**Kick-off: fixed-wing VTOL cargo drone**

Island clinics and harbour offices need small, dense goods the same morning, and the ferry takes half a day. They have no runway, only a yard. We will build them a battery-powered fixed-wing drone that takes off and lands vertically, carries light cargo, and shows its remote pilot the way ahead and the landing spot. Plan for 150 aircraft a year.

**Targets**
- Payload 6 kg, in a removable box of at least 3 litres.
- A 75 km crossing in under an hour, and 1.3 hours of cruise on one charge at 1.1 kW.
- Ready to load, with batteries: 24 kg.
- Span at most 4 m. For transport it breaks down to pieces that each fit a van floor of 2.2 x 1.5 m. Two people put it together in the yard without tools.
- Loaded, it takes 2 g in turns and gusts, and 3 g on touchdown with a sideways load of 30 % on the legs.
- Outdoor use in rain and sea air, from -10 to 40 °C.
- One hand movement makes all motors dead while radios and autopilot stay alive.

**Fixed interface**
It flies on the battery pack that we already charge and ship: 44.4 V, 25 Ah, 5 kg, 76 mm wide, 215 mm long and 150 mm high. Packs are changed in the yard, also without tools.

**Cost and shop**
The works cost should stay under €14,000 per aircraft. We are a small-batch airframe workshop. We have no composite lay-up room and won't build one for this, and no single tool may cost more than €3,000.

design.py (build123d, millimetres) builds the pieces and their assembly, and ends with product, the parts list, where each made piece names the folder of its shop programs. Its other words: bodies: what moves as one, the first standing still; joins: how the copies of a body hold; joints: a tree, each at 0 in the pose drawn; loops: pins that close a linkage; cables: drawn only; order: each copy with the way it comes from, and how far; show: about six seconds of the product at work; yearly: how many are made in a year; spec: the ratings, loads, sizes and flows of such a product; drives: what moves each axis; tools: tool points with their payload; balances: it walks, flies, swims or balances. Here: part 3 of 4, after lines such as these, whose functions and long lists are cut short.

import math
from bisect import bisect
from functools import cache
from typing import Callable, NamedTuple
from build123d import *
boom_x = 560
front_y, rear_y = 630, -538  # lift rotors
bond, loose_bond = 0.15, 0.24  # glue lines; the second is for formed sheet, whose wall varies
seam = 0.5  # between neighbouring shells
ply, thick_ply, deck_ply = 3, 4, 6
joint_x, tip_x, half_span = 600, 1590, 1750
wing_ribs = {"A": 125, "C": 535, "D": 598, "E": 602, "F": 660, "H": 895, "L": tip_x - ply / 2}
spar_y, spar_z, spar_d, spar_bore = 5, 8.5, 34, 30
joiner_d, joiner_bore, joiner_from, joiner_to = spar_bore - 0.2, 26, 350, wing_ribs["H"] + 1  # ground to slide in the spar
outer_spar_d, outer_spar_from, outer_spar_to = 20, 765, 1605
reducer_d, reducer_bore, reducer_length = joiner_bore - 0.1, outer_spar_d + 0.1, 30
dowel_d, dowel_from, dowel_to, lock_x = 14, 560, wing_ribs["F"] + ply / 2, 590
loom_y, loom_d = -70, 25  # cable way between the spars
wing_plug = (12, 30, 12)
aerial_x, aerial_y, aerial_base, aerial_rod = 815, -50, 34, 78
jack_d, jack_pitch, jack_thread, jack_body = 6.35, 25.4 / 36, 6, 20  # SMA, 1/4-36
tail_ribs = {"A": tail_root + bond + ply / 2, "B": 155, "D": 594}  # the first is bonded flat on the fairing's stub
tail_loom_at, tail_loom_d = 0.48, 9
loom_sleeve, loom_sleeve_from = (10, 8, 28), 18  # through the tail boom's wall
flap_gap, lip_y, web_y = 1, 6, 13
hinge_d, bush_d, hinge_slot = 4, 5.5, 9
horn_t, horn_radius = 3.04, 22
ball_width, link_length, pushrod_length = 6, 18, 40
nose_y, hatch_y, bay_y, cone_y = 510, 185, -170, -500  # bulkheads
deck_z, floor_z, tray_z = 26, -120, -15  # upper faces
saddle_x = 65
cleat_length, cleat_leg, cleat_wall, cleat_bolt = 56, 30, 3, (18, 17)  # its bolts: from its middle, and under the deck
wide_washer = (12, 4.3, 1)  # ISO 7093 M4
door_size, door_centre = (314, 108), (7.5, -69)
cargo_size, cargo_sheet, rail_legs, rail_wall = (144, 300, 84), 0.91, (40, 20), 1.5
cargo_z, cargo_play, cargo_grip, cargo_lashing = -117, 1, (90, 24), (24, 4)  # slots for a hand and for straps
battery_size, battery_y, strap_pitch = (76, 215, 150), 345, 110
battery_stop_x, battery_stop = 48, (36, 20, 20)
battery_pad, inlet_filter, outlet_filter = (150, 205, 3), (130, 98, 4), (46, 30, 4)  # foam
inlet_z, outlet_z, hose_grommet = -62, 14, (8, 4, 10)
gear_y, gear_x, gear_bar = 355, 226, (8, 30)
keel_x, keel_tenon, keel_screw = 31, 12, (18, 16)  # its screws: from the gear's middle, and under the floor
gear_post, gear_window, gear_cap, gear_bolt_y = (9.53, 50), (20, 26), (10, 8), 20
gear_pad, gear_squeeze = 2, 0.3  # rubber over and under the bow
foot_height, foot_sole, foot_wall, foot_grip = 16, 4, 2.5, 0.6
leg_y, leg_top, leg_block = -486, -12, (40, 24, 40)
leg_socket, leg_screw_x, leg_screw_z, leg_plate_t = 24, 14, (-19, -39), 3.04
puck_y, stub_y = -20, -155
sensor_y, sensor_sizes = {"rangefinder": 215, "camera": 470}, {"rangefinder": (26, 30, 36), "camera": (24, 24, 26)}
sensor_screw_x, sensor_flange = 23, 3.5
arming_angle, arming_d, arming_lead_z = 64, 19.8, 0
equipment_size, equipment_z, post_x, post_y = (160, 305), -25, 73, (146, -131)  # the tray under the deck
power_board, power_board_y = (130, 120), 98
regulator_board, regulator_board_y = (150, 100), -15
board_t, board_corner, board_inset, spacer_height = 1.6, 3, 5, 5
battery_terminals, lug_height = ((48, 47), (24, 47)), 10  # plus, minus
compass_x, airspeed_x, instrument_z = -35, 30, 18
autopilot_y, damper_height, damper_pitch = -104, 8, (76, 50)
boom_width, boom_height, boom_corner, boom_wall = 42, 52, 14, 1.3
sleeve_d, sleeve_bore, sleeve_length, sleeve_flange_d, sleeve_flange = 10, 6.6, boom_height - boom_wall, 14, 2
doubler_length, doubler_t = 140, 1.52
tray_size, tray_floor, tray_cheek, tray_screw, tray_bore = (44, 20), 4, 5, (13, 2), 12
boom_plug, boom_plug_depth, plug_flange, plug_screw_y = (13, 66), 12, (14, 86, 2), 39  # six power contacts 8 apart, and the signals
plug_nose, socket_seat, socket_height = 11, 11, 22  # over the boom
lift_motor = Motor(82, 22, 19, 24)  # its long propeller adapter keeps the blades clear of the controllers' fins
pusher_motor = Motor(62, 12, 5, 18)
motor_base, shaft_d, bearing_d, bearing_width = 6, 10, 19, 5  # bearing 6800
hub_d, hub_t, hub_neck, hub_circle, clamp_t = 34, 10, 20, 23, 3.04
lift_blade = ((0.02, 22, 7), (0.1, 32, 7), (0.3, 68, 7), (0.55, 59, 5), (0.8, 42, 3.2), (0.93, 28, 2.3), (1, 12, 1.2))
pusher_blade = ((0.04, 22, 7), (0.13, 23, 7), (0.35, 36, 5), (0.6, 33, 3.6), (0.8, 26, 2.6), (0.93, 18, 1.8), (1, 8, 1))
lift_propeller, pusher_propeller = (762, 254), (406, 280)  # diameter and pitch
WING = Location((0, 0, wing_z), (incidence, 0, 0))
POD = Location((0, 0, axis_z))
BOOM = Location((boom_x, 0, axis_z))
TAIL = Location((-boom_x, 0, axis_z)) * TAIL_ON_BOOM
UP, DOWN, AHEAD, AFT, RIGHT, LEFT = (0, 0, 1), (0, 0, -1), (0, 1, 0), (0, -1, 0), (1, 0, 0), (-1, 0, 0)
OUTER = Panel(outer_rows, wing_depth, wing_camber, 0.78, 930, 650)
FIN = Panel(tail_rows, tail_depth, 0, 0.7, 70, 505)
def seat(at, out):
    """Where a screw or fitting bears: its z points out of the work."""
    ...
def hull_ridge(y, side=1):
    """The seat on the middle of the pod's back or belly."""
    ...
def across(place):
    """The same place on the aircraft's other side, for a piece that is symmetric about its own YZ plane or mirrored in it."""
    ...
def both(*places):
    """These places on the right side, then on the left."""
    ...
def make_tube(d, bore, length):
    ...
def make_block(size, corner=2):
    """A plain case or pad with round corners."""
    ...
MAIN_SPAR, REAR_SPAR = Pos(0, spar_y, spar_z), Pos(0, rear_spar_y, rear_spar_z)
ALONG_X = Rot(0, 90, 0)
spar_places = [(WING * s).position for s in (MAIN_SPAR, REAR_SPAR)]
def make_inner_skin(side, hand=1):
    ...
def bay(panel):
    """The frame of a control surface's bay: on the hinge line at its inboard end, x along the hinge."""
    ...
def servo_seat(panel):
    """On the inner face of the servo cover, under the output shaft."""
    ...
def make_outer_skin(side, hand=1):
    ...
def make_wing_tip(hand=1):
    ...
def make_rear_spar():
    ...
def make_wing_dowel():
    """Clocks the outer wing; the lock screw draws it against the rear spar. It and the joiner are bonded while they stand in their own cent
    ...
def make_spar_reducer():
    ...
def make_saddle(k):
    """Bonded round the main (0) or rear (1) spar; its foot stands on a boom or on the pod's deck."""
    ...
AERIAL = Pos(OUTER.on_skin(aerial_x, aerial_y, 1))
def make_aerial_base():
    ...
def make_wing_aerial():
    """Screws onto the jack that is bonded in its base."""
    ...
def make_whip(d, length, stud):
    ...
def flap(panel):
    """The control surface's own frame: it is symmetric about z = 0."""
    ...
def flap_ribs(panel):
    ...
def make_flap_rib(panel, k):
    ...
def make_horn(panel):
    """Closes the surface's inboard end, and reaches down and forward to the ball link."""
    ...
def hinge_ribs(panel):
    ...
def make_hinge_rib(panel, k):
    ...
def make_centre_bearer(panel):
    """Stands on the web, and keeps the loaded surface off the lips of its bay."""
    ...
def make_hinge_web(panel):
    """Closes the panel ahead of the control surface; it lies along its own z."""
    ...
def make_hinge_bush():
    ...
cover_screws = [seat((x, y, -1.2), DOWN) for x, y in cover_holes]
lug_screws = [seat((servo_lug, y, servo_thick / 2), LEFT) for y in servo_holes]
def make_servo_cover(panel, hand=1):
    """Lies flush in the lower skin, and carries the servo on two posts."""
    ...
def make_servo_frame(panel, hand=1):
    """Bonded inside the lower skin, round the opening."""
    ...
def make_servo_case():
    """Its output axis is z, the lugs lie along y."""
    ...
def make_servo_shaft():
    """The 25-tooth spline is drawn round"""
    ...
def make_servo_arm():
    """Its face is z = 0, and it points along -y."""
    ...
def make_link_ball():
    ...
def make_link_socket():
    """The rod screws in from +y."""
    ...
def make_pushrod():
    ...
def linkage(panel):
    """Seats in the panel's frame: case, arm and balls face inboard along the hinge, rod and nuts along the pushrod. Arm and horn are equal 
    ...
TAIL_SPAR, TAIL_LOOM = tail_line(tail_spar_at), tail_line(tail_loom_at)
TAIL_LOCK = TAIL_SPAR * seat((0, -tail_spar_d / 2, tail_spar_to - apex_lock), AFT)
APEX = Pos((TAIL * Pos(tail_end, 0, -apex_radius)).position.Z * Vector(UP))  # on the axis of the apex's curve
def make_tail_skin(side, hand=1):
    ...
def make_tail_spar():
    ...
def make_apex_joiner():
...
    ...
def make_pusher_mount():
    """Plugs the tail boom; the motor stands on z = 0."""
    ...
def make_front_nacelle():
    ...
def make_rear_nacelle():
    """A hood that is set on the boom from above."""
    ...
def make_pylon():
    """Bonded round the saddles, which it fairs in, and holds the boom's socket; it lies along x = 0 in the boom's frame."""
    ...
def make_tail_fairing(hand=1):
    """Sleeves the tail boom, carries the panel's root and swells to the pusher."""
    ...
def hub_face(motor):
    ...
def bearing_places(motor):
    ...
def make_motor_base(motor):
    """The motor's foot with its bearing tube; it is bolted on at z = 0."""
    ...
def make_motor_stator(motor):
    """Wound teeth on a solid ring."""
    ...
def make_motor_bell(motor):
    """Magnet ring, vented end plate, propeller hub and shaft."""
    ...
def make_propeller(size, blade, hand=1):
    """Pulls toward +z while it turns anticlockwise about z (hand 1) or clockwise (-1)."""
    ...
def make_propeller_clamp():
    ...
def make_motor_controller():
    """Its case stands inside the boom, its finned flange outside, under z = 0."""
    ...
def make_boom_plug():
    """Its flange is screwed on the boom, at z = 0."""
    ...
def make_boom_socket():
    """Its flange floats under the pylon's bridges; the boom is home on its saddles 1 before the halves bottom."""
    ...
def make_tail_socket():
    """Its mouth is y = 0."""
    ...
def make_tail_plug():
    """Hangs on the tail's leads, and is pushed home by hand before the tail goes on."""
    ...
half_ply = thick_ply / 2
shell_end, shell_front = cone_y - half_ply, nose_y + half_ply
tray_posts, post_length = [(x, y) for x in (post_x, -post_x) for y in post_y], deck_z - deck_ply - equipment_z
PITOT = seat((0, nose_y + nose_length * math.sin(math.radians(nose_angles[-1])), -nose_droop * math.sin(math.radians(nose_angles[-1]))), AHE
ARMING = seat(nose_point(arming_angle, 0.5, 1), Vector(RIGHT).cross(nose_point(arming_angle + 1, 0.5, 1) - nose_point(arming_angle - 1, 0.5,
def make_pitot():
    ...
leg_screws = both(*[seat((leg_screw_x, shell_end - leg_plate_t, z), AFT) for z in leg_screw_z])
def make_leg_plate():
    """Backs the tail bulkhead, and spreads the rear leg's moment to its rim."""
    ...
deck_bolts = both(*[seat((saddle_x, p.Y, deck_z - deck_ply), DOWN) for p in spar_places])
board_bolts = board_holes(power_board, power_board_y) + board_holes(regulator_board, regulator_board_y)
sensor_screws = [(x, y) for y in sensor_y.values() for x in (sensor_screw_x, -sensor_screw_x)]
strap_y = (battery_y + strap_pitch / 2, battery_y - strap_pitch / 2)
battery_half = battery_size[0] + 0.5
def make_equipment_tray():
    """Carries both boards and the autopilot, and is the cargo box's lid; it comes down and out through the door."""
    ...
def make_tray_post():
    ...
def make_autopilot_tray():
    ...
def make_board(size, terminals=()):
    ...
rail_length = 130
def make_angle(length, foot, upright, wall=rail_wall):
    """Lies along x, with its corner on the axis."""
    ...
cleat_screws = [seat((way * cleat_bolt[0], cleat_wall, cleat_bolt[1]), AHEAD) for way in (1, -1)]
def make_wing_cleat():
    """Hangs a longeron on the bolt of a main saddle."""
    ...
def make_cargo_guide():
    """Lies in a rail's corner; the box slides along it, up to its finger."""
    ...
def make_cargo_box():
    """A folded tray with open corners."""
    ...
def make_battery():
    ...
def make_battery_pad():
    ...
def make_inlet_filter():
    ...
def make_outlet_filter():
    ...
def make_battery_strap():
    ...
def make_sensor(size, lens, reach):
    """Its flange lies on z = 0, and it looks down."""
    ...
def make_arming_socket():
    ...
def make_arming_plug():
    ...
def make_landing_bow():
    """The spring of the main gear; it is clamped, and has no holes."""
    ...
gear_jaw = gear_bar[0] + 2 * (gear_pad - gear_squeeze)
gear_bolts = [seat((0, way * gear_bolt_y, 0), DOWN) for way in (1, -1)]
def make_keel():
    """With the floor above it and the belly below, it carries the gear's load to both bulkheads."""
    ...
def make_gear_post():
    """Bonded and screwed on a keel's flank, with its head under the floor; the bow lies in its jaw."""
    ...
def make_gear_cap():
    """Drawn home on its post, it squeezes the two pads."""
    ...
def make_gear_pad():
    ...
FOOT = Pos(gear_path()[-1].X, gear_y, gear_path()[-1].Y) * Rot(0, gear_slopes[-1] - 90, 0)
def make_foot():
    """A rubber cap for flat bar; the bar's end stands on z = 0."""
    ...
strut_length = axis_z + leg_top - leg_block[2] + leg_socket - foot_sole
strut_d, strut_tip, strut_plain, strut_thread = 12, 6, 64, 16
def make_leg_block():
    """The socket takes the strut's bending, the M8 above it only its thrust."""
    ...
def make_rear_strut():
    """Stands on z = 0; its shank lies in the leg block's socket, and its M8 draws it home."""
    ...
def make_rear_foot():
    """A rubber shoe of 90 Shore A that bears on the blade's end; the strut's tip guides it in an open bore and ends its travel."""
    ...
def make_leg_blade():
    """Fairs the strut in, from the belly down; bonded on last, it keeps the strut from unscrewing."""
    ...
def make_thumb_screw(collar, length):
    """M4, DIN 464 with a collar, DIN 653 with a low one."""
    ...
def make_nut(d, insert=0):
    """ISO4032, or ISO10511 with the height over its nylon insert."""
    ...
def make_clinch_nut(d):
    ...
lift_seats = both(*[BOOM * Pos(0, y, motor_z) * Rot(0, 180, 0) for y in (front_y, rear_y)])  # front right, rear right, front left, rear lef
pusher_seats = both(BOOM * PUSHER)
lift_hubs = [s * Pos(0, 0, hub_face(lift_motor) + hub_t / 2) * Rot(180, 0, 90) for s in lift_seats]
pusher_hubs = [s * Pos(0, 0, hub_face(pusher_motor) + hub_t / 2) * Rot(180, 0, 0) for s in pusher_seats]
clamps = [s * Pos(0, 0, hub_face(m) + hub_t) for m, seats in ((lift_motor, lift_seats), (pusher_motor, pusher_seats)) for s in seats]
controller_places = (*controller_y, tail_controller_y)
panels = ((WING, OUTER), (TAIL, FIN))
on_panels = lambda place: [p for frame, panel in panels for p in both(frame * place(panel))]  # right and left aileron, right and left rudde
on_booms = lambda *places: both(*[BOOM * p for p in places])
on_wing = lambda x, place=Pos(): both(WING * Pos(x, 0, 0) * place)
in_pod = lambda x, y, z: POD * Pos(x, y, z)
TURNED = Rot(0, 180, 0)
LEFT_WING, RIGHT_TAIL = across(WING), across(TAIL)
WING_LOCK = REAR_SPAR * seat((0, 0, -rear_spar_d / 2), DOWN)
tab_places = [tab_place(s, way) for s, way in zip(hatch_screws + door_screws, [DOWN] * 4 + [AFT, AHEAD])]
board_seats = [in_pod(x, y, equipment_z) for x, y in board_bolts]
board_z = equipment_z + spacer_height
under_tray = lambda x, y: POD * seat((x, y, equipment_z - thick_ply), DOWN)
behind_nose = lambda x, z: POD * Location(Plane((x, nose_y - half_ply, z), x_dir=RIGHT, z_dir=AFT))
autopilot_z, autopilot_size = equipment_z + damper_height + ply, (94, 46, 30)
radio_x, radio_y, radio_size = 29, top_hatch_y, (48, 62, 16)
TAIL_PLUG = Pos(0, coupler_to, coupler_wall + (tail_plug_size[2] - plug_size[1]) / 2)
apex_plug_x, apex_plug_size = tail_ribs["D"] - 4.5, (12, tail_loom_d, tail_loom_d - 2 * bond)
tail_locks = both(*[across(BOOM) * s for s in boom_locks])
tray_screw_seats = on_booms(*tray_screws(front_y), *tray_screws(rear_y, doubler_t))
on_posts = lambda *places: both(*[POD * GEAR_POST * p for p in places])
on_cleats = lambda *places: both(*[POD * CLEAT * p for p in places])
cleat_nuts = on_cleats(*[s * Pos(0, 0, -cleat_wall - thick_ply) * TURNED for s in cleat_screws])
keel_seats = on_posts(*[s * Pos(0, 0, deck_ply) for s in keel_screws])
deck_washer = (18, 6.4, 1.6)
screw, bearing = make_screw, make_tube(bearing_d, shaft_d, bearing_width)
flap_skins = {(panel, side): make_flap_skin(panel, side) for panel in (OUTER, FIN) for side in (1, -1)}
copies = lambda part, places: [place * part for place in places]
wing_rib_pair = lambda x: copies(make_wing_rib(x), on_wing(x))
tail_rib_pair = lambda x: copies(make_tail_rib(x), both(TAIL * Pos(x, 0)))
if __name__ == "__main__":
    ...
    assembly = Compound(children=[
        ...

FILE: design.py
        *copies(make_wing_cleat(), on_cleats(Pos())),  # Wing cleat
        *copies(screw("ISO7380", 4, 16), on_cleats(*cleat_screws)),  # Cleat screw
        *copies(make_nut(4, 5), [s * Pos(0, 0, wide_washer[2]) for s in cleat_nuts]),  # Cleat nut
        *copies(make_tube(*wide_washer), cleat_nuts + keel_seats),  # Wide washer
        *copies(make_angle(rail_length, *rail_legs), [in_pod(0, y, cargo_z - rail_wall) * Rot(0, 0, a) for y, a in ((bay_y + half_ply, 0), (hatch_y - half_ply, 180))]),  # Cargo rail
        *copies(make_cargo_guide(), [in_pod(0, y, cargo_z + deck_ply / 2) * Rot(a, 0, 0) for y, a in ((bay_y + half_ply + rail_wall, 0), (hatch_y - half_ply - rail_wall, 180))]),  # Cargo guide
        in_pod(0, door_centre[0], cargo_z) * make_cargo_box(),  # Cargo box-1
        # Landing gear
        in_pod(0, gear_y, 0) * make_landing_bow(),  # Landing bow-1
        *copies(make_foot(), both(POD * FOOT)),  # Foot
        *copies(make_keel(), both(in_pod(keel_x, 0, 0))),  # Keel
        *copies(make_gear_post(), on_posts(Pos())),  # Gear post
        *copies(screw("ISO7380", 4, 16), [s * Pos(0, 0, wide_washer[2]) for s in keel_seats]),  # Keel screw, thread lock
        *copies(make_gear_pad(), on_posts(Pos(0, 0, gear_jaw - gear_pad), Pos())),  # Gear pad
        *copies(make_gear_cap(), on_posts(Pos())),  # Gear cap
        *copies(screw("ISO4762", 4, 16), on_posts(*[s * Pos(0, 0, gear_cap[1]) for s in gear_bolts])),  # Gear bolt, thread lock
        in_pod(0, leg_y, leg_top) * make_leg_block(),  # Leg block-1
        in_pod(0, shell_end, 0) * make_leg_plate(),  # Leg plate-1
        *copies(screw("ISO7380", 4, 16), [POD * s for s in leg_screws]),  # Leg block screw, thread lock
        Pos(0, leg_y, foot_sole) * make_rear_strut(),  # Rear strut-1
        Pos(0, leg_y, 0) * make_rear_foot(),  # Rear foot-1
        Pos(0, leg_y, 0) * make_leg_blade(),  # Leg blade-1
        # Supply and avionics
        *copies(make_battery(), both(in_pod(battery_half - battery_size[0] / 2, battery_y, floor_z + battery_pad[2]))),  # Battery
        in_pod(0, battery_y, floor_z) * make_battery_pad(),  # Battery pad-1
        *copies(make_angle(*battery_stop), both(*[in_pod(battery_stop_x, battery_y + way * (battery_size[1] / 2 + seam), floor_z) * Rot(0, 0, 90 - 90 * way) for way in (1, -1)])),  # Battery stop
        behind_nose(0, inlet_z) * make_inlet_filter(),  # Inlet filter-1
        POD * Location(Plane((0, cone_y + half_ply, outlet_z), x_dir=RIGHT, z_dir=AHEAD)) * make_outlet_filter(),  # Outlet filter-1
        *copies(make_tube(*hose_grommet), [behind_nose(0, z) * Pos(0, 0, -half_ply - hose_grommet[2] / 2) for z in (instrument_z, arming_lead_z)]),  # Hose grommet
        *copies(make_battery_strap(), [in_pod(0, y, floor_z) for y in strap_y]),  # Battery strap
        in_pod(0, 0, equipment_z) * make_equipment_tray(),  # Equipment tray-1
        *copies(make_tray_post(), [in_pod(x, y, equipment_z) for x, y in tray_posts]),  # Tray post
        *copies(screw("ISO7380", 4, 12), [in_pod(x, y, deck_z) for x, y in tray_posts] + [under_tray(x, y) for x, y in tray_posts]),  # Post screw, thread lock
        in_pod(0, power_board_y, board_z) * make_board(power_board, battery_terminals),  # Power board-1
        in_pod(0, regulator_board_y, board_z) * make_board(regulator_board),  # Regulator board-1
        *copies(make_tube(6, 3.2, spacer_height), board_seats),  # Board spacer
        *copies(screw("ISO7380", 3, 16), [under_tray(x, y) for x, y in board_bolts]),  # Board screw
        *copies(make_nut(3, 4), [s * Pos(0, 0, spacer_height + board_t) for s in board_seats]),  # Board nut
        *copies(make_tube(12, 0, damper_height), [in_pod(a * damper_pitch[0] / 2, autopilot_y + b * damper_pitch[1] / 2, equipment_z) for a in (1, -1) for b in (1, -1)]),  # Damper
        in_pod(0, autopilot_y, equipment_z + damper_height) * make_autopilot_tray(),  # Autopilot tray-1
        in_pod(0, autopilot_y, autopilot_z) * make_block(autopilot_size, 4),  # Autopilot-1
        in_pod(-radio_x, radio_y, tray_z) * make_block(radio_size),  # Telemetry radio-1
        in_pod(radio_x, radio_y, tray_z) * make_block(radio_size),  # Cellular modem-1
        behind_nose(compass_x, instrument_z) * make_block((40, 40, 14), 8),  # Compass-1
        behind_nose(airspeed_x, instrument_z) * make_block((20, 20, 12)),  # Airspeed sensor-1
        POD * PITOT * make_pitot(),  # Pitot tube-1
        in_pod(0, sensor_y["rangefinder"], floor_z) * make_sensor(sensor_sizes["rangefinder"], 20, 48),  # Rangefinder-1
        in_pod(0, sensor_y["camera"], floor_z) * make_sensor(sensor_sizes["camera"], 12, 37),  # Landing camera-1
        *copies(screw("TAPPING", 2.9, 9.5), [in_pod(x, y, floor_z + sensor_flange) for x, y in sensor_screws]),  # Sensor screw
        POD * hull_ridge(puck_y) * Pos(0, 0, bond) * make_puck(26, 12),  # Satellite aerial-1
        POD * hull_ridge(stub_y) * Pos(0, 0, bond) * make_whip(11, 38, 4),  # Cellular aerial-1
        POD * ARMING * Pos(0, 0, bond) * make_arming_socket(),  # Arming socket-1
        POD * ARMING * Pos(0, 0, 2 + bond) * make_arming_plug(),  # Arming plug-1
        # Centre wing
        WING * MAIN_SPAR * Pos(seam - joint_x, 0, 0) * ALONG_X * make_tube(spar_d, spar_bore, 2 * (joint_x - seam)),  # Main spar-1
        WING * REAR_SPAR * make_rear_spar(),  # Rear spar-1
        *copies(make_saddle(0), both(*[Pos(x, spar_places[0].Y, spar_places[0].Z) for x in (saddle_x, boom_x)])),  # Main saddle
        *copies(make_saddle(1), both(*[Pos(x, spar_places[1].Y, spar_places[1].Z) for x in (saddle_x, boom_x)])),  # Rear saddle
        *copies(make_tube(*deck_washer), [POD * s for s in deck_bolts[1::2]]),  # Deck washer
        *copies(screw("ISO4762", 6, 20), [POD * s * Pos(0, 0, grip) for s, grip in zip(deck_bolts, 2 * (cleat_wall, deck_washer[2]))]),  # Deck bolt, thread lock
        WING * make_inner_skin(1),  # Right inner upper skin-1
        WING * make_inner_skin(-1),  # Right inner lower skin-1
        LEFT_WING * make_inner_skin(1, -1),  # Left inner upper skin-1
        LEFT_WING * make_inner_skin(-1, -1),  # Left inner lower skin-1
        WING * make_core("inner"),  # Right inner core-1
        LEFT_WING * make_core("inner", -1),  # Left inner core-1
        *wing_rib_pair(wing_ribs["A"]),  # Wing rib A
        *wing_rib_pair(wing_ribs["C"]),  # Wing rib C
        *wing_rib_pair(wing_ribs["D"]),  # Wing rib D
        *copies(make_block(wing_plug, 1), on_wing(joint_x - wing_plug[0] / 2, Pos(0, loom_y, spar_z - wing_plug[2] / 2))),  # Wing socket
        *copies(make_thumb_screw(8, 12), on_wing(lock_x, WING_LOCK)),  # Wing lock screw
        # Outer wings
        WING * make_outer_skin(1),  # Right outer upper skin-1
        WING * make_outer_skin(-1),  # Right outer lower skin-1
        LEFT_WING * make_outer_skin(1, -1),  # Left outer upper skin-1
        LEFT_WING * make_outer_skin(-1, -1),  # Left outer lower skin-1
        WING * make_core("middle"),  # Right middle core-1
        LEFT_WING * make_core("middle", -1),  # Left middle core-1
        WING * make_core("outer"),  # Right outer core-1
        LEFT_WING * make_core("outer", -1),  # Left outer core-1
        WING * make_wing_tip(),  # Right wing tip-1
        LEFT_WING * make_wing_tip(-1),  # Left wing tip-1
        *copies(make_tube(joiner_d, joiner_bore, joiner_to - joiner_from), on_wing(joiner_from, MAIN_SPAR * ALONG_X)),  # Wing joiner
        *copies(make_spar_reducer(), both(*[WING * Pos(x, 0, 0) * MAIN_SPAR * ALONG_X for x in (outer_spar_from, joiner_to - reducer_length)])),  # Spar reducer
        *copies(make_tube(outer_spar_d, outer_spar_d - 2, outer_spar_to - outer_spar_from), on_wing(outer_spar_from, MAIN_SPAR * ALONG_X)),  # Outer spar
        *copies(make_wing_dowel(), on_wing(dowel_from, REAR_SPAR * ALONG_X)),  # Wing dowel
        *wing_rib_pair(wing_ribs["E"]),  # Wing rib E
        *wing_rib_pair(wing_ribs["F"]),  # Wing rib F
        *wing_rib_pair(wing_ribs["H"]),  # Wing rib H
        *wing_rib_pair(wing_ribs["L"]),  # Wing rib L
        *copies(make_block(wing_plug, 1), on_wing(joint_x + wing_plug[0] / 2, Pos(0, loom_y, spar_z - wing_plug[2] / 2))),  # Wing plug
        *copies(make_aerial_base(), both(WING * AERIAL)),  # Aerial base
        *copies(make_tube(jack_d, 0, jack_body + jack_thread), both(WING * AERIAL * Pos(0, 0, aerial_base - jack_body))),  # Aerial jack
        *copies(make_wing_aerial(), both(WING * AERIAL * Pos(0, 0, aerial_base))),  # Wing aerial
        # Ailerons
        *copies(make_hinge_web(OUTER), both(WING * bay(OUTER) * Pos(0, web_y + ply / 2) * Rot(0, 90, 90))),  # Aileron web
        *copies(make_hinge_rib(OUTER, 0), both(WING * bay(OUTER) * Pos(hinge_ribs(OUTER)[0], 0))),  # Aileron inner bearer
        *copies(make_hinge_rib(OUTER, 1), both(WING * bay(OUTER) * Pos(hinge_ribs(OUTER)[1], 0))),  # Aileron outer bearer
        *copies(make_centre_bearer(OUTER), both(WING * bay(OUTER) * Pos(OUTER.flap_length / 2, 0))),  # Aileron centre bearer
        *copies(flap_skins[OUTER, 1], [WING * flap(OUTER), across(WING * flap(OUTER)) * TURNED]),  # Aileron skin A
        *copies(flap_skins[OUTER, -1], [WING * flap(OUTER), across(WING * flap(OUTER)) * TURNED]),  # Aileron skin B
        *copies(make_flap_rib(OUTER, 0), both(WING * flap(OUTER) * Pos(flap_ribs(OUTER)[0], 0))),  # Aileron rib A
        *copies(make_flap_rib(OUTER, 1), both(WING * flap(OUTER) * Pos(flap_ribs(OUTER)[1], 0))),  # Aileron rib B
        *copies(make_flap_rib(OUTER, 2), both(WING * flap(OUTER) * Pos(flap_ribs(OUTER)[2], 0))),  # Aileron rib C
        *copies(make_horn(OUTER), both(WING * flap(OUTER) * Pos(horn_t / 2, 0))),  # Aileron horn
        *copies(make_tube(hinge_d, 0, OUTER.flap_length + 10), both(WING * flap(OUTER) * Pos(-5, 0) * ALONG_X)),  # Aileron hinge rod
        WING * servo_seat(OUTER) * make_servo_frame(OUTER),  # Right aileron servo frame-1
        across(WING * servo_seat(OUTER)) * make_servo_frame(OUTER, -1),  # Left aileron servo frame-1
        WING * servo_seat(OUTER) * make_servo_cover(OUTER),  # Right aileron servo cover-1
        across(WING * servo_seat(OUTER)) * make_servo_cover(OUTER, -1),  # Left aileron servo cover-1
        # Tail
        RIGHT_TAIL * make_tail_skin(1, -1),  # Right tail upper skin-1
        RIGHT_TAIL * make_tail_skin(-1, -1),  # Right tail lower skin-1
        TAIL * make_tail_skin(1),  # Left tail upper skin-1
        TAIL * make_tail_skin(-1),  # Left tail lower skin-1
        *copies(make_core("tail"), [RIGHT_TAIL * TURNED, TAIL]),  # Tail core
        *copies(make_tail_spar(), both(TAIL * TAIL_SPAR)),  # Tail spar
        *tail_rib_pair(tail_ribs["A"]),  # Tail rib A
        *tail_rib_pair(tail_ribs["B"]),  # Tail rib B
        *tail_rib_pair(tail_ribs["D"]),  # Tail rib D
        *copies(make_tube(*loom_sleeve), both(TAIL * TAIL_LOOM * Pos(0, 0, loom_sleeve_from))),  # Cable sleeve
        *copies(make_block(apex_plug_size, 1), both(TAIL * Pos(apex_plug_x, FIN.middle(tail_ribs["D"], tail_loom_at).Y, -apex_plug_size[2] / 2))),  # Apex socket
        APEX * make_apex_joiner(),  # Apex joiner-1
        APEX * make_apex_shell(1),  # Upper apex shell-1
        APEX * make_apex_shell(-1),  # Lower apex shell-1
        *copies(make_thumb_screw(8, 10), both(TAIL * TAIL_LOCK)),  # Apex lock screw
        APEX * TAIL_CAMERA * make_tail_camera(),  # Tail camera-1
        APEX * TAIL_LAMP * Pos(0, 0, bond) * make_puck(22, 9),  # Strobe lamp-1
        # Ruddervators
        *copies(make_hinge_web(FIN), both(TAIL * bay(FIN) * Pos(0, web_y + ply / 2) * Rot(0, 90, 90))),  # Ruddervator web
        *copies(make_hinge_rib(FIN, 0), both(TAIL * bay(FIN) * Pos(hinge_ribs(FIN)[0], 0))),  # Ruddervator root bearer
        *copies(make_hinge_rib(FIN, 1), both(TAIL * bay(FIN) * Pos(hinge_ribs(FIN)[1], 0))),  # Ruddervator top bearer
        *copies(make_centre_bearer(FIN), both(TAIL * bay(FIN) * Pos(FIN.flap_length / 2, 0))),  # Ruddervator centre bearer
        *copies(flap_skins[FIN, 1], [across(TAIL * flap(FIN)) * TURNED, TAIL * flap(FIN)]),  # Ruddervator skin A
        *copies(flap_skins[FIN, -1], [across(TAIL * flap(FIN)) * TURNED, TAIL * flap(FIN)]),  # Ruddervator skin B
        *copies(make_flap_rib(FIN, 0), both(TAIL * flap(FIN) * Pos(flap_ribs(FIN)[0], 0))),  # Ruddervator rib A
        *copies(make_flap_rib(FIN, 1), both(TAIL * flap(FIN) * Pos(flap_ribs(FIN)[1], 0))),  # Ruddervator rib B
        *copies(make_flap_rib(FIN, 2), both(TAIL * flap(FIN) * Pos(flap_ribs(FIN)[2], 0))),  # Ruddervator rib C
        *copies(make_horn(FIN), both(TAIL * flap(FIN) * Pos(horn_t / 2, 0))),  # Ruddervator horn
        *copies(make_tube(hinge_d, 0, FIN.flap_length + 10), both(TAIL * flap(FIN) * Pos(-5, 0) * ALONG_X)),  # Ruddervator hinge rod
        across(TAIL * servo_seat(FIN)) * make_servo_frame(FIN, -1),  # Right ruddervator servo frame-1
        TAIL * servo_seat(FIN) * make_servo_frame(FIN),  # Left ruddervator servo frame-1
        across(TAIL * servo_seat(FIN)) * make_servo_cover(FIN, -1),  # Right ruddervator servo cover-1
        TAIL * servo_seat(FIN) * make_servo_cover(FIN),  # Left ruddervator servo cover-1
        # Servos and linkages
        *copies(make_hinge_bush(), [place for share, off, out in ((0, -flap_gap, RIGHT), (1, flap_gap, LEFT), (0.5, -ply / 2, LEFT)) for place in on_panels(lambda p: bay(p) * seat((share * p.flap_length + off, 0, 0), out))]),  # Hinge bush
        *copies(make_servo_case(), on_panels(lambda p: linkage(p)["case"])),  # Servo case
        *copies(make_servo_shaft(), on_panels(lambda p: linkage(p)["case"])),  # Servo output
        *copies(make_servo_arm(), on_panels(lambda p: linkage(p)["arm"])),  # Servo arm
        *copies(screw("ISO7380", 3, 8), on_panels(lambda p: linkage(p)["arm"])),  # Servo arm screw, thread lock
        *copies(screw("TAPPING", 2.2, 6.5), [place for s in lug_screws for place in on_panels(lambda p: servo_seat(p) * s)]),  # Servo screw
        *copies(screw("TAPPING", 2.2, 6.5), [place for s in cover_screws for place in on_panels(lambda p: servo_seat(p) * s)]),  # Servo cover screw
        *copies(make_link_ball(), [place for k in (0, 1) for place in on_panels(lambda p: linkage(p)["balls"][k])]),  # Link ball
        *copies(make_link_socket(), [place for k in (0, 1) for place in on_panels(lambda p: linkage(p)["balls"][k])]),  # Link socket
        *copies(screw("ISO4762", 3, 10), [place for k in (0, 1) for place in on_panels(lambda p: linkage(p)["balls"][k] * Pos(0, 0, ball_width / 2))]),  # Link screw, thread lock
        *copies(make_pushrod(), on_panels(lambda p: linkage(p)["rod"])),  # Pushrod
        *copies(make_nut(3), [place for k in (0, 1) for place in on_panels(lambda p: linkage(p)["nuts"][k])]),  # Pushrod lock nut
        # Booms
        *copies(make_boom(), both(BOOM)),  # Boom
        *copies(make_boom_doubler(), on_booms(*both(Pos((boom_width + doubler_t) / 2, rear_y)))),  # Boom doubler
        *copies(make_pylon(), both(BOOM)),  # Pylon
        *copies(make_front_nacelle(), on_booms(Pos(0, front_y))),  # Front nacelle
        *copies(make_rear_nacelle(), on_booms(Pos(0, rear_y))),  # Rear nacelle
        *copies(make_boom_sleeve(), on_booms(*hangers)),  # Boom sleeve
        *copies(screw("ISO4762", 6, 70), on_booms(*[s * Pos(0, 0, sleeve_flange) for s in hangers])),  # Boom bolt, thread lock
        *copies(make_boom_plug(), on_booms(BOOM_PLUG)),  # Boom plug
        *copies(make_clinch_nut(3), on_booms(*[BOOM_PLUG * s * seat((0, 0, -boom_wall), DOWN) for s in plug_screws])),  # Plug nut
        *copies(screw("ISO7380", 3, 6), on_booms(*[BOOM_PLUG * s * Pos(0, 0, plug_flange[2]) for s in plug_screws])),  # Plug screw, thread lock
        *copies(make_boom_socket(), on_booms(BOOM_PLUG)),  # Boom socket
        *copies(screw("TAPPING", 2.9, 9.5), on_booms(*[BOOM_PLUG * s * seat((0, 0, socket_seat - plug_flange[2]), DOWN) for s in plug_screws])),  # Socket screw
        *copies(make_coupler(), both(BOOM)),  # Boom coupler
        *copies(make_clinch_nut(4), both(*[across(BOOM) * s for s in coupler_nuts])),  # Coupler nut
        *copies(make_thumb_screw(1.5, 8), tail_locks),  # Tail lock screw
        *copies(make_tail_socket(), on_booms(TAIL_PLUG)),  # Tail socket

        *copies(make_tail_plug(), on_booms(TAIL_PLUG)),  # Tail plug
        BOOM * make_tail_boom(-1),  # Right tail boom-1
        across(BOOM) * make_tail_boom(),  # Left tail boom-1
        BOOM * make_tail_fairing(-1),  # Right tail fairing-1
        across(BOOM) * make_tail_fairing(),  # Left tail fairing-1
        *copies(make_motor_controller(), on_booms(*[Pos(0, y, -boom_height / 2) for y in controller_places])),  # Motor controller
        *copies(make_clinch_nut(3), on_booms(*[s * TURNED for y in controller_places for s in controller_seats(y, -boom_wall)])),  # Controller nut
        *copies(screw("ISO7380", 3, 6), on_booms(*[s for y in controller_places for s in controller_seats(y, 2)])),  # Controller screw, thread lock
        # Lift drives
        *copies(make_motor_tray(), [s * TURNED for s in lift_seats]),  # Motor tray
        *copies(screw("ISO7380", 4, 8), tray_screw_seats),  # Tray screw, thread lock
        *copies(make_motor_base(lift_motor), lift_seats),  # Lift motor base
        *copies(make_motor_stator(lift_motor), lift_seats),  # Lift motor stator
        *copies(bearing, [s * p for s in lift_seats for p in bearing_places(lift_motor)]),  # Lift motor bearing
        *copies(make_motor_bell(lift_motor), lift_seats),  # Lift motor rotor
        *copies(make_propeller(lift_propeller, lift_blade), [lift_hubs[0], lift_hubs[3]]),  # Anticlockwise lift propeller
        *copies(make_propeller(lift_propeller, lift_blade, -1), [lift_hubs[1], lift_hubs[2]]),  # Clockwise lift propeller
        # Pushers
        *copies(make_pusher_mount(), pusher_seats),  # Pusher mount
        *copies(screw("ISO7380", 4, 8), on_booms(*pusher_screws)),  # Pusher mount screw, thread lock
        *copies(make_motor_base(pusher_motor), pusher_seats),  # Pusher motor base
        *copies(make_motor_stator(pusher_motor), pusher_seats),  # Pusher motor stator
        *copies(bearing, [s * p for s in pusher_seats for p in bearing_places(pusher_motor)]),  # Pusher motor bearing
        *copies(make_motor_bell(pusher_motor), pusher_seats),  # Pusher motor rotor
        pusher_hubs[0] * make_propeller(pusher_propeller, pusher_blade),  # Right pusher propeller-1
        pusher_hubs[1] * make_propeller(pusher_propeller, pusher_blade, -1),  # Left pusher propeller-1
        *copies(screw("ISO4762", 4, 10), [s * seat((x, y, -tray_floor), DOWN) for s in lift_seats + pusher_seats for x, y in motor_bolts]),  # Motor screw, thread lock
        *copies(make_propeller_clamp(), clamps),  # Propeller clamp
        *copies(screw("ISO4762", 3, 20), [s * Pos(x, y, clamp_t) for s in clamps for x, y in hub_bolts]),  # Propeller screw, thread lock
    ])


# ---------------------------------------------------------------- Pieces

SIDES = ("Right", "Left")
SURFACES = [(side, kind) for kind in ("aileron", "ruddervator") for side in SIDES]
ROTORS = ("front right rotor", "rear right rotor", "front left rotor", "rear left rotor", "right pusher", "left pusher")
ALUMINIUM = "aluminium 6061-T6"


def made(material, finish, *names):
    return {name: {"folder": name.lower().replace(" ", "_"), "material": material, "finish": finish} for name in names}


def bought(name, finish, material, grams, *threads):
    """threads: (male, d, pitch, from, to)"""
    listed = {"threads": [dict(zip(("male", "d", "pitch", "from", "to"), t)) for t in threads]} if threads else {}
    return {"bought": name, "finish": finish, "material": material, "grams": grams, **listed}


def standard(name, finish="stainless steel"):
    return {"bought": name, "finish": finish}


def carbon(d, bore, length, kind="roll-wrapped"):
    name = f"{kind} carbon fibre tube {d:g} x {bore}" if bore else f"carbon fibre rod {d}"
    return bought(f"{name}, {length:.0f} long", "black plastic", "carbon fibre", round(math.pi / 4 * (d * d - bore * bore) * length * 0.00155))


def motor_parts(prefix, name, motor, grams):
    face = hub_face(motor)
    return {f"{prefix} base": bought(name, "black anodised aluminium", "aluminium", grams[0], *[(False, 4, 0.7, (x, y, 0), (x, y, motor_base)) for x, y in motor_bolts]),
            f"{prefix} stator": bought(name, "copper", "copper", grams[1]),
            f"{prefix} bearing": bought(name, "steel", "steel", 5),
            f"{prefix} rotor": bought(name, "black anodised aluminium", "aluminium", grams[2], *[(False, 3, 0.5, (x, y, face), (x, y, face - 8.5)) for x, y in hub_bolts])}


def sided(*names):
    return [f"{side} {name}" for name in names for side in SIDES]


def lettered(name, letters):
    return [f"{name} {letter}" for letter in letters]


def thumb_screw(name, length):
    return bought(f"knurled thumb screw {name} M4x{length} with nylon lock patch", "stainless steel", "stainless steel 303", 8, (True, 4, 0.7, (0, 0, 0), (0, 0, -length)))


servo_name = "digital servo 15 mm, 8.4 V, 2 N m, steel gears 300:1, ball-raced output, magnetic encoder"
pieces = {
    **made("ASA", "white plastic", "Belly", "Back", "Nose", "Battery hatch", *lettered("Aileron skin", "AB"), *lettered("Ruddervator skin", "AB"),
           *sided(*[f"{panel} {face} skin" for panel in ("inner", "outer", "tail") for face in ("upper", "lower")])),
    **made("resin", "white paint", "Top hatch", "Cargo door", "Tail cone", "Aerial base", "Upper apex shell", "Lower apex shell", "Pylon", *sided("wing tip", "tail fairing", "aileron servo cover", "ruddervator servo cover")),
    **made("ASA", "white paint", "Front nacelle", "Rear nacelle"),
    **made("resin", "grey plastic", "Top hatch frame", *sided("aileron servo frame", "ruddervator servo frame", "front seam strip", "rear seam strip")),
    **made("resin", "dark grey paint", "Air outlet", "Leg blade"),
    **made("plywood", "plywood", "Nose ring", "Nose bulkhead", "Hatch bulkhead", "Bay bulkhead", "Tail bulkhead", "Wing deck", "Battery floor", "Radio tray", "Longeron", "Keel", "Equipment tray", "Autopilot tray", "Cargo guide", *lettered("Wing rib", wing_ribs),
           *lettered("Tail rib", tail_ribs), *lettered("Aileron rib", "ABC"), *lettered("Ruddervator rib", "ABC"), "Aileron web", "Ruddervator web",
           "Aileron inner bearer", "Aileron centre bearer", "Aileron outer bearer", "Ruddervator root bearer", "Ruddervator centre bearer", "Ruddervator top bearer"),
    **made(ALUMINIUM, "white paint", "Boom", *sided("tail boom")),
    **made(ALUMINIUM, "anodised aluminium", "Main saddle", "Rear saddle", "Motor tray", "Leg block", "Gear post", "Gear cap", "Wing cleat", "Boom doubler", "Boom sleeve", "Boom coupler", "Rear spar", "Tail spar", "Wing dowel", "Spar reducer", "Apex joiner", "Cargo rail", "Battery stop"),
    **made(ALUMINIUM, "black anodised aluminium", "Pusher mount"),
    **made("aluminium 7075-T6", "black anodised aluminium", "Landing bow", "Rear strut"),
    **made("aluminium 5052-H32", "anodised aluminium", "Hatch tab", "Door tab", "Leg plate", "Cargo box", "Aileron horn", "Ruddervator horn"),
    **made("aluminium 5052-H32", "black anodised aluminium", "Propeller clamp"),
    **made("foam", "black foam", "Battery pad", "Inlet filter", "Outlet filter"),
    **made("foam", "white foam", "Tail core", *sided("inner core", "middle core", "outer core")),
    **made("rubber EPDM", "black rubber", "Gear pad"),
    **made("FR4", "green", "Power board", "Regulator board"),
    **made("rubber EPDM", "black rubber", "Rear foot"),
    "Main spar": carbon(spar_d, spar_bore, 2 * (joint_x - seam)),
    "Wing joiner": carbon(joiner_d, joiner_bore, joiner_to - joiner_from, "centreless-ground"),
    "Outer spar": carbon(outer_spar_d, outer_spar_d - 2, outer_spar_to - outer_spar_from),
    "Aileron hinge rod": carbon(hinge_d, 0, OUTER.flap_length + 10),
    "Ruddervator hinge rod": carbon(hinge_d, 0, FIN.flap_length + 10),
    **motor_parts("Lift motor", "brushless outrunner motor 7422, 120 rpm/V, 44 V, 4.1 N m rated, 3 kW peak, two bearings 6800, magnetic encoder, long propeller adapter", lift_motor, (48, 375, 208)),
    **motor_parts("Pusher motor", "brushless outrunner motor 5412, 220 rpm/V, 44 V, 1.4 kW peak, two bearings 6800, sensorless", pusher_motor, (30, 115, 90)),
    "Anticlockwise lift propeller": bought("carbon propeller 30 x 10, anticlockwise", "black plastic", "carbon fibre", 100),
    "Clockwise lift propeller": bought("carbon propeller 30 x 10, clockwise", "black plastic", "carbon fibre", 100),
    "Right pusher propeller": bought("carbon propeller 16 x 11, right hand", "black plastic", "carbon fibre", 40),
    "Left pusher propeller": bought("carbon propeller 16 x 11, left hand", "black plastic", "carbon fibre", 40),
    "Motor controller": bought("brushless speed controller 14S 80 A, CAN, isolated input, IP55", "black anodised aluminium", "aluminium", 75),
    "Servo case": bought(servo_name, "#8a1c2b anodised aluminium", "aluminium", 38),
    "Servo output": bought(servo_name, "steel", "steel", 2, (False, 3, 0.5, (0, 0, 4), (0, 0, -3))),
    "Servo arm": bought("servo arm 25T, 22 mm", "#c0281e anodised aluminium", "aluminium", 2, (False, 3, 0.5, (0, -horn_radius, 0), (0, -horn_radius, -horn_t))),
    "Link ball": bought("ball link M3", "stainless steel", "stainless steel 303", 0.5),
    "Link socket": bought("ball link M3", "black plastic", "PA6", 0.5, (False, 3, 0.5, (0, link_length, 0), (0, link_length - 11, 0))),
    "Hinge bush": bought("flanged plastic plain bearing 4 x 5.5 x 3.75", "dark grey plastic", "PA6", 0.2),
    "Battery": bought("lithium battery pack 12S 44.4 V 25 Ah with BMS protection and thermistor, anti-spark plugs 200 A", "dark blue plastic", "PVC", 5000),
    "Battery strap": bought("hook-and-loop cinch strap 20 x 700", "black fabric", "fabric", 14),
    "Autopilot": bought("autopilot 5 V with triple IMU, barometers, CAN and 14 servo outputs", "orange plastic", "PC", 75),
    "Telemetry radio": bought("telemetry radio 12 V 2 W, two aerial sockets", "anodised aluminium", "aluminium", 55),
    "Cellular modem": bought("cellular modem 12 V 3 W with video encoder", "black anodised aluminium", "aluminium", 60),
    "Compass": bought("compass and second satellite receiver 5 V, CAN", "black plastic", "PC", 30),
    "Airspeed sensor": bought("differential pressure airspeed sensor 5 V, CAN", "black plastic", "PC", 8),
    "Pitot tube": bought("pitot-static tube 6 x 75", "aluminium", "aluminium", 6),
    "Rangefinder": bought("laser rangefinder 5 V, 100 m", "black plastic", "PC", 20),
    "Landing camera": bought("camera module 5 V", "black plastic", "PC", 14),
    "Tail camera": bought("flight camera 12 V with video aerial", "black plastic", "PC", 18),
    "Strobe lamp": bought("LED strobe lamp 12 V 2 W", "white plastic", "PC", 6),
    "Satellite aerial": bought("satellite receiver with helix aerial 5 V", "black plastic", "PC", 14),
    "Cellular aerial": bought("stub aerial, SMA", "black plastic", "ABS", 6),
    "Wing aerial": bought("whip aerial 900 MHz, SMA", "dark grey plastic", "ABS", 10, (False, jack_d, jack_pitch, (0, 0, 0), (0, 0, jack_thread + 2))),
    "Aerial jack": bought("SMA bulkhead jack for coax", "brass", "brass", 4, (True, jack_d, jack_pitch, (0, 0, jack_body - 2), (0, 0, jack_body + jack_thread))),
    "Arming socket": bought("panel socket for a safety key, 2 poles", "black plastic", "PA6", 8),
    "Arming plug": bought("latching safety key, 2 poles shorted", "#c0281e plastic", "PA6", 5),
    "Wing socket": bought("blind-mate socket, 4 poles and coax", "black plastic", "PA6", 7),
    "Wing plug": bought("blind-mate plug, 4 poles and coax", "black plastic", "PA6", 7),
    "Boom socket": bought("keyed floating blind-mate socket, 6 poles 80 A and 8 signals", "black plastic", "PA6", 32),
    "Boom plug": bought("keyed blind-mate panel plug, 6 poles 80 A and 8 signals", "black plastic", "PA6", 30),
    "Tail socket": bought("keyed inline socket, 2 poles 45 A and 8 signals", "yellow plastic", "PA6", 10),
    "Tail plug": bought("keyed inline plug, 2 poles 45 A and 8 signals", "yellow plastic", "PA6", 10),
    "Apex socket": bought("keyed inline connector, 2 poles", "black plastic", "PA6", 1),
    "Hose grommet": bought("EPDM rubber sleeve 8 x 4 x 10", "black rubber", "rubber EPDM", 0.5),
    "Cable sleeve": bought("nylon tube 10 x 8", "white plastic", "PA6", 1),
    **{f"{name} seal": bought("self-adhesive EPDM foam edge seal, 2.4 high", "white foam", "foam", grams) for name, grams in (("Battery hatch", 6), ("Top hatch", 2), ("Cargo door", 4))},
    "Tray post": bought(f"hexagon standoff M4 x {post_length}, tapped at both ends", "aluminium", "aluminium", 4.5, (False, 4, 0.7, (0, 0, 0), (0, 0, 12)), (False, 4, 0.7, (0, 0, post_length), (0, 0, post_length - 12))),
    "Damper": bought("self-adhesive silicone gel damper 12 x 8, 0.55 N/mm", "blue rubber", "silicone", 1),
    "Foot": bought("rubber end cap for flat bar 30 x 8", "black rubber", "rubber", 6),
    "Board spacer": bought("nylon spacer 3.2 x 6 x 5", "white plastic", "PA6", 0.2),
    "Sealing washer": bought("captive EPDM sealing washer 3.8 x 9 x 1", "white rubber", "rubber EPDM", 0.1),
    "Deck washer": bought("wide washer ISO 7093 M6", "stainless steel", "stainless steel 304", 3),
    "Wide washer": bought("wide washer ISO 7093 M4", "stainless steel", "stainless steel 304", 0.8),
    "Wing lock screw": thumb_screw("DIN 464", 12),
    "Apex lock screw": thumb_screw("DIN 464", 10),
    "Tail lock screw": thumb_screw("DIN 653", 8),
    "Hatch screw, nylon lock patch": thumb_screw("DIN 653", 8),
    "Pushrod": standard(f"ROD M3x{pushrod_length}"),
    "Pushrod lock nut": standard("ISO4032 M3"),
    "Coupler nut": standard("CLINCH M4"),
    "Tab nut": standard("CLINCH M4"),
    "Controller nut": standard("CLINCH M3"),
    "Plug nut": standard("CLINCH M3"),
    "Plug screw, thread lock": standard("ISO7380 M3x6"),
    "Socket screw": standard("TAPPING 2.9x9.5"),
    "Cleat screw": standard("ISO7380 M4x16"),
    "Cleat nut": standard("ISO10511 M4"),
    "Post screw, thread lock": standard("ISO7380 M4x12"),
    "Sensor screw": standard("TAPPING 2.9x9.5"),
    "Top hatch screw": standard("TAPPING 2.9x9.5"),
    "Controller screw, thread lock": standard("ISO7380 M3x6"),
    "Board screw": standard("ISO7380 M3x16"),
    "Board nut": standard("ISO10511 M3"),
    "Servo screw": standard("TAPPING 2.2x6.5"),
    "Servo cover screw": standard("TAPPING 2.2x6.5"),
    "Keel screw, thread lock": standard("ISO7380 M4x16"),
    "Gear bolt, thread lock": standard("ISO4762 M4x16"),
    "Deck bolt, thread lock": standard("ISO4762 M6x20"),
    "Boom bolt, thread lock": standard("ISO4762 M6x70"),
    "Leg block screw, thread lock": standard("ISO7380 M4x16"),
    "Tray screw, thread lock": standard("ISO7380 M4x8"),
    "Pusher mount screw, thread lock": standard("ISO7380 M4x8"),
    "Servo arm screw, thread lock": standard("ISO7380 M3x8"),
    "Link screw, thread lock": standard("ISO4762 M3x10"),
    "Motor screw, thread lock": standard("ISO4762 M4x10", "blackened steel"),
    "Propeller screw, thread lock": standard("ISO4762 M3x20", "blackened steel"),
}
pieces["Rear strut"]["threads"] = [{"male": True, "d": 8, "pitch": 1.25, "from": (0, 0, strut_length + 3), "to": (0, 0, strut_length + strut_thread)}]
pieces["Leg block"]["threads"] = [{"male": False, "d": 8, "pitch": 1.25, "from": (0, 0, leg_socket - leg_block[2]), "to": (0, 0, 0)}]


# ---------------------------------------------------------------- Joins, joints and order of assembly

joins, joints, loops, drives, bodies = [], [], [], [], {"frame": []}


def some(name, *numbers):
    return [f"{name}-{k}" for k in numbers]


def run(name, count, k=0):
    """The k-th set of so many copies."""
    return some(name, *range(k * count + 1, (k + 1) * count + 1))


def join(how, firsts, seconds):
    joins.extend([a, b, how] for a in firsts for b in seconds)


def put(copies, way=None, travel=60):
    return {"put": [copies] if isinstance(copies, str) else copies, **({"from": tuple(Vector(way).normalized()), "travel": travel} if way else {})}


def fit(copies, seats, travel=30):
    """Each copy comes in along its own seat."""
    return [put(copy, Plane(s).z_dir, travel) for copy, s in zip(copies, seats)]


def group(name, steps, way=None, travel=60):
    return [{"group": name, "steps": steps}, put(f"@{name}", way, travel)]


def hinge(name, place, on="frame", **more):
    joints.append({"name": name, "type": "hinge", "on": on, "moves": name, "at": tuple(place.position), "axis": tuple(Plane(place).z_dir), **more})


def motor_steps(k):
    """Lift motors 0 to 3 and pushers 4 and 5, each bolted to its mount."""
    prefix, mount, n, place = ("Lift motor", "Motor tray", k + 1, lift_seats[k]) if k < 4 else ("Pusher motor", "Pusher mount", k - 3, pusher_seats[k - 4])
    unit = [f"{prefix} {part}-{n}" for part in ("base", "stator", "rotor")] + run(f"{prefix} bearing", 2, n - 1)
    axis = Plane(place).z_dir
    return group(f"{ROTORS[k]} drive", [put(f"{mount}-{n}"), put(unit, axis), put(run("Motor screw, thread lock", 4, k), -axis)], axis)


propellers = ("Anticlockwise lift propeller-1", "Clockwise lift propeller-1", "Clockwise lift propeller-2", "Anticlockwise lift propeller-2", "Right pusher propeller-1", "Left pusher propeller-1")
spins = (1, -1, -1, 1, 1, -1)
propeller_steps = []
for k, (name, hub) in enumerate(zip(ROTORS, lift_hubs + pusher_hubs)):
    stator, rotor = ((f"Lift motor {part}-{k + 1}" if k < 4 else f"Pusher motor {part}-{k - 3}") for part in ("stator", "rotor"))
    bodies[name] = [rotor, propellers[k], f"Propeller clamp-{k + 1}", *run("Propeller screw, thread lock", 4, k)]
    hinge(name, hub)
    drives.append({"joint": name, "by": [stator, rotor], **({"rated": 4.1, "peak": 5.5, "speed": 27600} if k < 4 else {"rated": 0.9, "peak": 1.4, "speed": 42000})})
    propeller_steps += [put(copies, -Plane(hub).z_dir, 40) for copies in (propellers[k], f"Propeller clamp-{k + 1}", run("Propeller screw, thread lock", 4, k))]


def surface_steps(k, upper, lower):
    """Control surface k with its bearers, web, servo and linkage. Gives the steps inside the open panel, and those after it is closed."""
    (side, kind), n, panel = SURFACES[k], k % 2 + 1, panels[k // 2][1]
    name, title = f"{side.lower()} {kind}", kind.capitalize()
    at = lambda place: on_panels(lambda p: place)[k]
    outboard, up, seat_up = -Plane(at(linkage(panel)["arm"])).z_dir, Plane(at(flap(panel))).z_dir, Plane(at(servo_seat(panel))).z_dir
    skins = [f"{title} skin {letter}-{n}" for letter in ("AB" if k in (0, 3) else "BA")]
    ribs, horn, rod, web = [f"{title} rib {letter}-{n}" for letter in "ABC"], f"{title} horn-{n}", f"{title} hinge rod-{n}", f"{title} web-{n}"
    bearers = [f"{title} {end} bearer-{n}" for end in (("inner", "outer", "centre"), ("root", "top", "centre"))[k // 2]]
    bushes, frame, cover = some("Hinge bush", k + 1, k + 5, k + 9), f"{side} {kind} servo frame-1", f"{side} {kind} servo cover-1"
    balls, sockets, link_screws, nuts = (some(part, k + 1, k + 5) for part in ("Link ball", "Link socket", "Link screw, thread lock", "Pushrod lock nut"))
    case, output, arm, arm_screw, pushrod = (f"{part}-{k + 1}" for part in ("Servo case", "Servo output", "Servo arm", "Servo arm screw, thread lock", "Pushrod"))

    join("glue", ribs, [*skins, rod])
    join("glue", [horn], [rod, ribs[0]])
    join("glue", skins[:1], skins[1:])
    join("glue", [*bearers[:2], web], [upper, lower])
    join("glue", bearers, [web])
    join("glue", [frame], [lower])
    joins.extend([bush, bearer, "glue"] for bush, bearer in zip(bushes, bearers))
    bodies.update({name: [*skins, *ribs, horn, rod, balls[1], link_screws[1]], f"{name} servo": [output, arm, arm_screw, balls[0], link_screws[0]], f"{name} pushrod": [pushrod, *sockets, *nuts]})
    throw = (20, 25)[k // 2]
    # The autopilot limits the throw; there is no stop
    hinge(name, at(flap(panel) * ALONG_X), range=[-throw, throw])
    hinge(f"{name} servo", at(linkage(panel)["case"]))
    # The link has a ball at this end too, but moves in one plane
    hinge(f"{name} pushrod", at(linkage(panel)["balls"][0]), f"{name} servo")
    loops.append({"between": [f"{name} pushrod", name], "type": "ball", "at": tuple(at(linkage(panel)["balls"][1]).position), "axis": tuple(outboard)})
    drives.append({"joint": name, "by": [case, output], "rated": 1, "peak": 2, "speed": 400})

    hinged = [put(rod), put(ribs[0], outboard, 700), put(bushes[2], outboard, 400), put(bearers[2], outboard, 400), *[put(rib, outboard, 400) for rib in ribs[1:]],
              put(horn, -outboard, 20), put(skins[0], up, 30), put(skins[1], -up, 40)]
    for bush, bearer, way in zip(bushes, bearers, (-outboard, outboard)):
        hinged += [put(bush, way, 20), put(bearer, way, 20)]
    along = Plane(at(linkage(panel)["rod"])).z_dir
    servo = [put(cover), *group(f"{name} servo unit", [put([case, output]), put(arm, -outboard, 20), put(arm_screw, -outboard, 20)], seat_up), put(some("Servo screw", k + 1, k + 5), -outboard, 30)]
    link = [put(pushrod), put(nuts[0], -along, 20), put(nuts[1], along, 20), put([sockets[0], balls[0]], -along, 20), put([sockets[1], balls[1]], along, 20)]
    return ([put(web, Plane(at(Pos())).z_dir, 40), *group(f"{name} hinged", hinged, up - Plane(at(flap(panel))).y_dir / 5)],
            [*group(f"{name} servo hatch", servo, -seat_up), put(some("Servo cover screw", *range(k + 1, 17, 4)), -seat_up, 20), *group(f"{name} link", link, -outboard, 15), put(link_screws, -outboard, 20)])


# The pod's frame with its equipment, then the shells
bulkheads = [f"{name} bulkhead-1" for name in ("Nose", "Hatch", "Bay", "Tail")]
join("glue", bulkheads, ["Belly-1"])
join("glue", bulkheads[1:], ["Back-1"])
join("glue", ["Battery floor-1"], bulkheads[:2])
join("glue", run("Keel", 2), [*bulkheads[:2], "Battery floor-1", "Belly-1"])
joins.extend([f"{metal}-{n}", f"{wood}-{n}", "glue"] for metal, wood in (("Gear post", "Keel"), ("Wing cleat", "Longeron")) for n in (1, 2))
join("glue", ["Wing deck-1"], bulkheads[1:3])
join("glue", ["Radio tray-1"], [bulkheads[2], "Belly-1"])
join("glue", run("Longeron", 2), [*bulkheads[:3], "Wing deck-1"])
tabs = run("Hatch tab", 4) + run("Door tab", 2)
strips = [f"{name}-1" for name in sided("front seam strip", "rear seam strip")]
join("glue", ["Belly-1"], ["Back-1", *tabs])
join("glue", strips, ["Belly-1", "Back-1"])
join("glue", ["Back-1"], ["Top hatch frame-1", "Satellite aerial-1", "Cellular aerial-1"])
join("glue", bulkheads[:1], ["Nose ring-1", *run("Hose grommet", 2)])
join("glue", ["Nose-1"], ["Nose ring-1", "Pitot tube-1", "Arming socket-1"])
join("glue", bulkheads[3:], ["Tail cone-1", "Leg plate-1"])
join("glue", ["Tail cone-1"], ["Air outlet-1"])
join("glue", ["Cargo rail-1"], [bulkheads[2], "Cargo guide-1"])
join("glue", ["Cargo rail-2"], [bulkheads[1], "Cargo guide-2"])
join("rests", ["Cargo box-1"], run("Cargo rail", 2))
join("glue", ["Battery floor-1"], run("Battery stop", 4))
# The straps are cinched with hook and loop
join("tie", run("Battery strap", 2), [*run("Battery", 2), "Battery floor-1"])
join("press", run("Foot", 2), ["Landing bow-1"])
join("press", ["Rear foot-1"], ["Rear strut-1"])
join("glue", ["Rear foot-1"], ["Leg blade-1"])  # contact adhesive
joins.extend([pad, holder, "glue"] for pad, holder in zip(run("Gear pad", 4), ("Gear post-1", "Gear cap-1", "Gear post-2", "Gear cap-2")))
join("glue", run("Gear pad", 4), ["Landing bow-1"])  # contact adhesive on both faces, so that the bow cannot creep sideways
# All clinch nuts are pressed in until the sheet flows into their knurl, which isn't drawn
joins.extend([nut, tab, "press"] for nut, tab in zip(run("Tab nut", 6), tabs))
join("press", ["Arming plug-1"], ["Arming socket-1"])  # held by its own latch, and pulled by hand
# These stand on adhesive tape that peels off, the filters on hook-and-loop tape
join("glue", bulkheads[:1], ["Compass-1", "Airspeed sensor-1", "Inlet filter-1"])
join("glue", bulkheads[3:], ["Outlet filter-1"])
join("glue", run("Damper", 4), ["Equipment tray-1", "Autopilot tray-1"])
join("glue", ["Autopilot-1"], ["Autopilot tray-1"])
join("glue", ["Telemetry radio-1", "Cellular modem-1"], ["Radio tray-1"])
join("glue", ["Battery pad-1"], ["Battery floor-1"])
# The seals are self-adhesive
join("glue", ["Back-1"], ["Battery hatch seal-1", "Top hatch seal-1"])
join("glue", ["Belly-1"], ["Battery hatch seal-1", "Cargo door seal-1"])
# All other glue is methacrylate on ASA and metal, and polyurethane on the cores
join("glue", ["Leg blade-1"], ["Rear strut-1"])
join("glue", ["Main spar-1"], run("Main saddle", 4))
join("glue", ["Rear spar-1"], run("Rear saddle", 4))
keel_steps, cleat_steps = [], []
for k, (side, out) in enumerate(zip(SIDES, (Vector(RIGHT), Vector(LEFT)))):
    keel_steps += group(f"{side.lower()} keel", [put(f"Keel-{k + 1}"), put(f"Gear post-{k + 1}", out), put(run("Wide washer", 2, k + 2), -out), put(run("Keel screw, thread lock", 2, k), -out)], AHEAD, 20)
    cleat_steps += [put(f"Wing cleat-{k + 1}", DOWN), put(run("Cleat screw", 2, k), -out, 40), put(run("Wide washer", 2, k), out), put(run("Cleat nut", 2, k), out)]
frame_steps = [
    put(bulkheads[1]), put("Battery floor-1", AHEAD, 20), *keel_steps, put("Wing deck-1", AFT, 20), put(bulkheads[0], AHEAD, 20), put(bulkheads[2], AFT, 20), put(run("Longeron", 2), AHEAD, 700), *cleat_steps,
    put("Radio tray-1", AFT, 20), put(["Telemetry radio-1", "Cellular modem-1"], UP), put(run("Hose grommet", 2), AHEAD, 20), put("Battery pad-1", UP), put(run("Battery stop", 4), UP),
    put(run("Tray post", 4), DOWN, 220), put(run("Post screw, thread lock", 4), UP)]
equipment_steps = [
    put("Equipment tray-1"), put(run("Board screw", 8), DOWN), put(run("Board spacer", 8), UP), put(["Power board-1", "Regulator board-1"], UP), put(run("Board nut", 8), UP),
    put(run("Damper", 4), UP), put("Autopilot tray-1", UP), put("Autopilot-1", UP)]
belly_steps = [put("Belly-1"), *[step for tab, nut, s in zip(tabs, run("Tab nut", 6), tab_places) for step in group(f"{tab.lower()} with nut", [put(tab), put(nut, -Plane(s).z_dir, 10)], -Plane(s).z_dir, 20)]]
order = [
    put("Back-1"), put("Top hatch frame-1", DOWN, 130), *fit(["Satellite aerial-1", "Cellular aerial-1"], [hull_ridge(puck_y), hull_ridge(stub_y)]),
    *[{"put": [strip], "path": [(-10 * hand, 0, 0), (0, 0, -40)]} for strip, hand in zip(strips, (1, -1, 1, -1))],
    # The back lies open: the saddles are threaded loose on the spars and slid onto their glue, and the frame's bolts line them up while it is wet
    put(some("Main saddle", 1, 3) + some("Rear saddle", 1, 3), DOWN, 120), put(["Main spar-1", "Rear spar-1"], RIGHT, 750),
    *group("pod frame", frame_steps, DOWN, 150), put(run("Deck washer", 2), DOWN), put(run("Deck bolt, thread lock", 4), DOWN), put(run("Cargo rail", 2), RIGHT, 180), put(run("Cargo guide", 2), RIGHT, 180),
    *group("leg frame", [put(bulkheads[3]), put("Leg plate-1", AFT), put("Leg block-1", AHEAD), put(run("Leg block screw, thread lock", 4), AFT), put("Outlet filter-1", AHEAD)], DOWN, 120),
    *group("belly", belly_steps, DOWN, 200),
    put("Tail cone-1", AFT), put("Air outlet-1", AFT), *group("nose", [put("Nose-1"), put("Nose ring-1", AFT), put("Pitot tube-1", AHEAD), *fit(["Arming socket-1"], [ARMING])], AHEAD),
    put("Rear strut-1", DOWN), put("Leg blade-1", DOWN, 260), put("Rear foot-1", DOWN, 20),
    put(some("Gear pad", 1, 3), DOWN), put("Landing bow-1", DOWN), put(some("Gear pad", 2, 4), DOWN), put(run("Gear cap", 2), DOWN), put(run("Gear bolt, thread lock", 4), DOWN),
    *[put(foot, -Plane(s).z_dir, 20) for foot, s in zip(run("Foot", 2), both(FOOT))]]

# Wings and booms, side by side; the tail's halves are built aside
wing_up, tail_halves = Plane(WING).z_dir, []
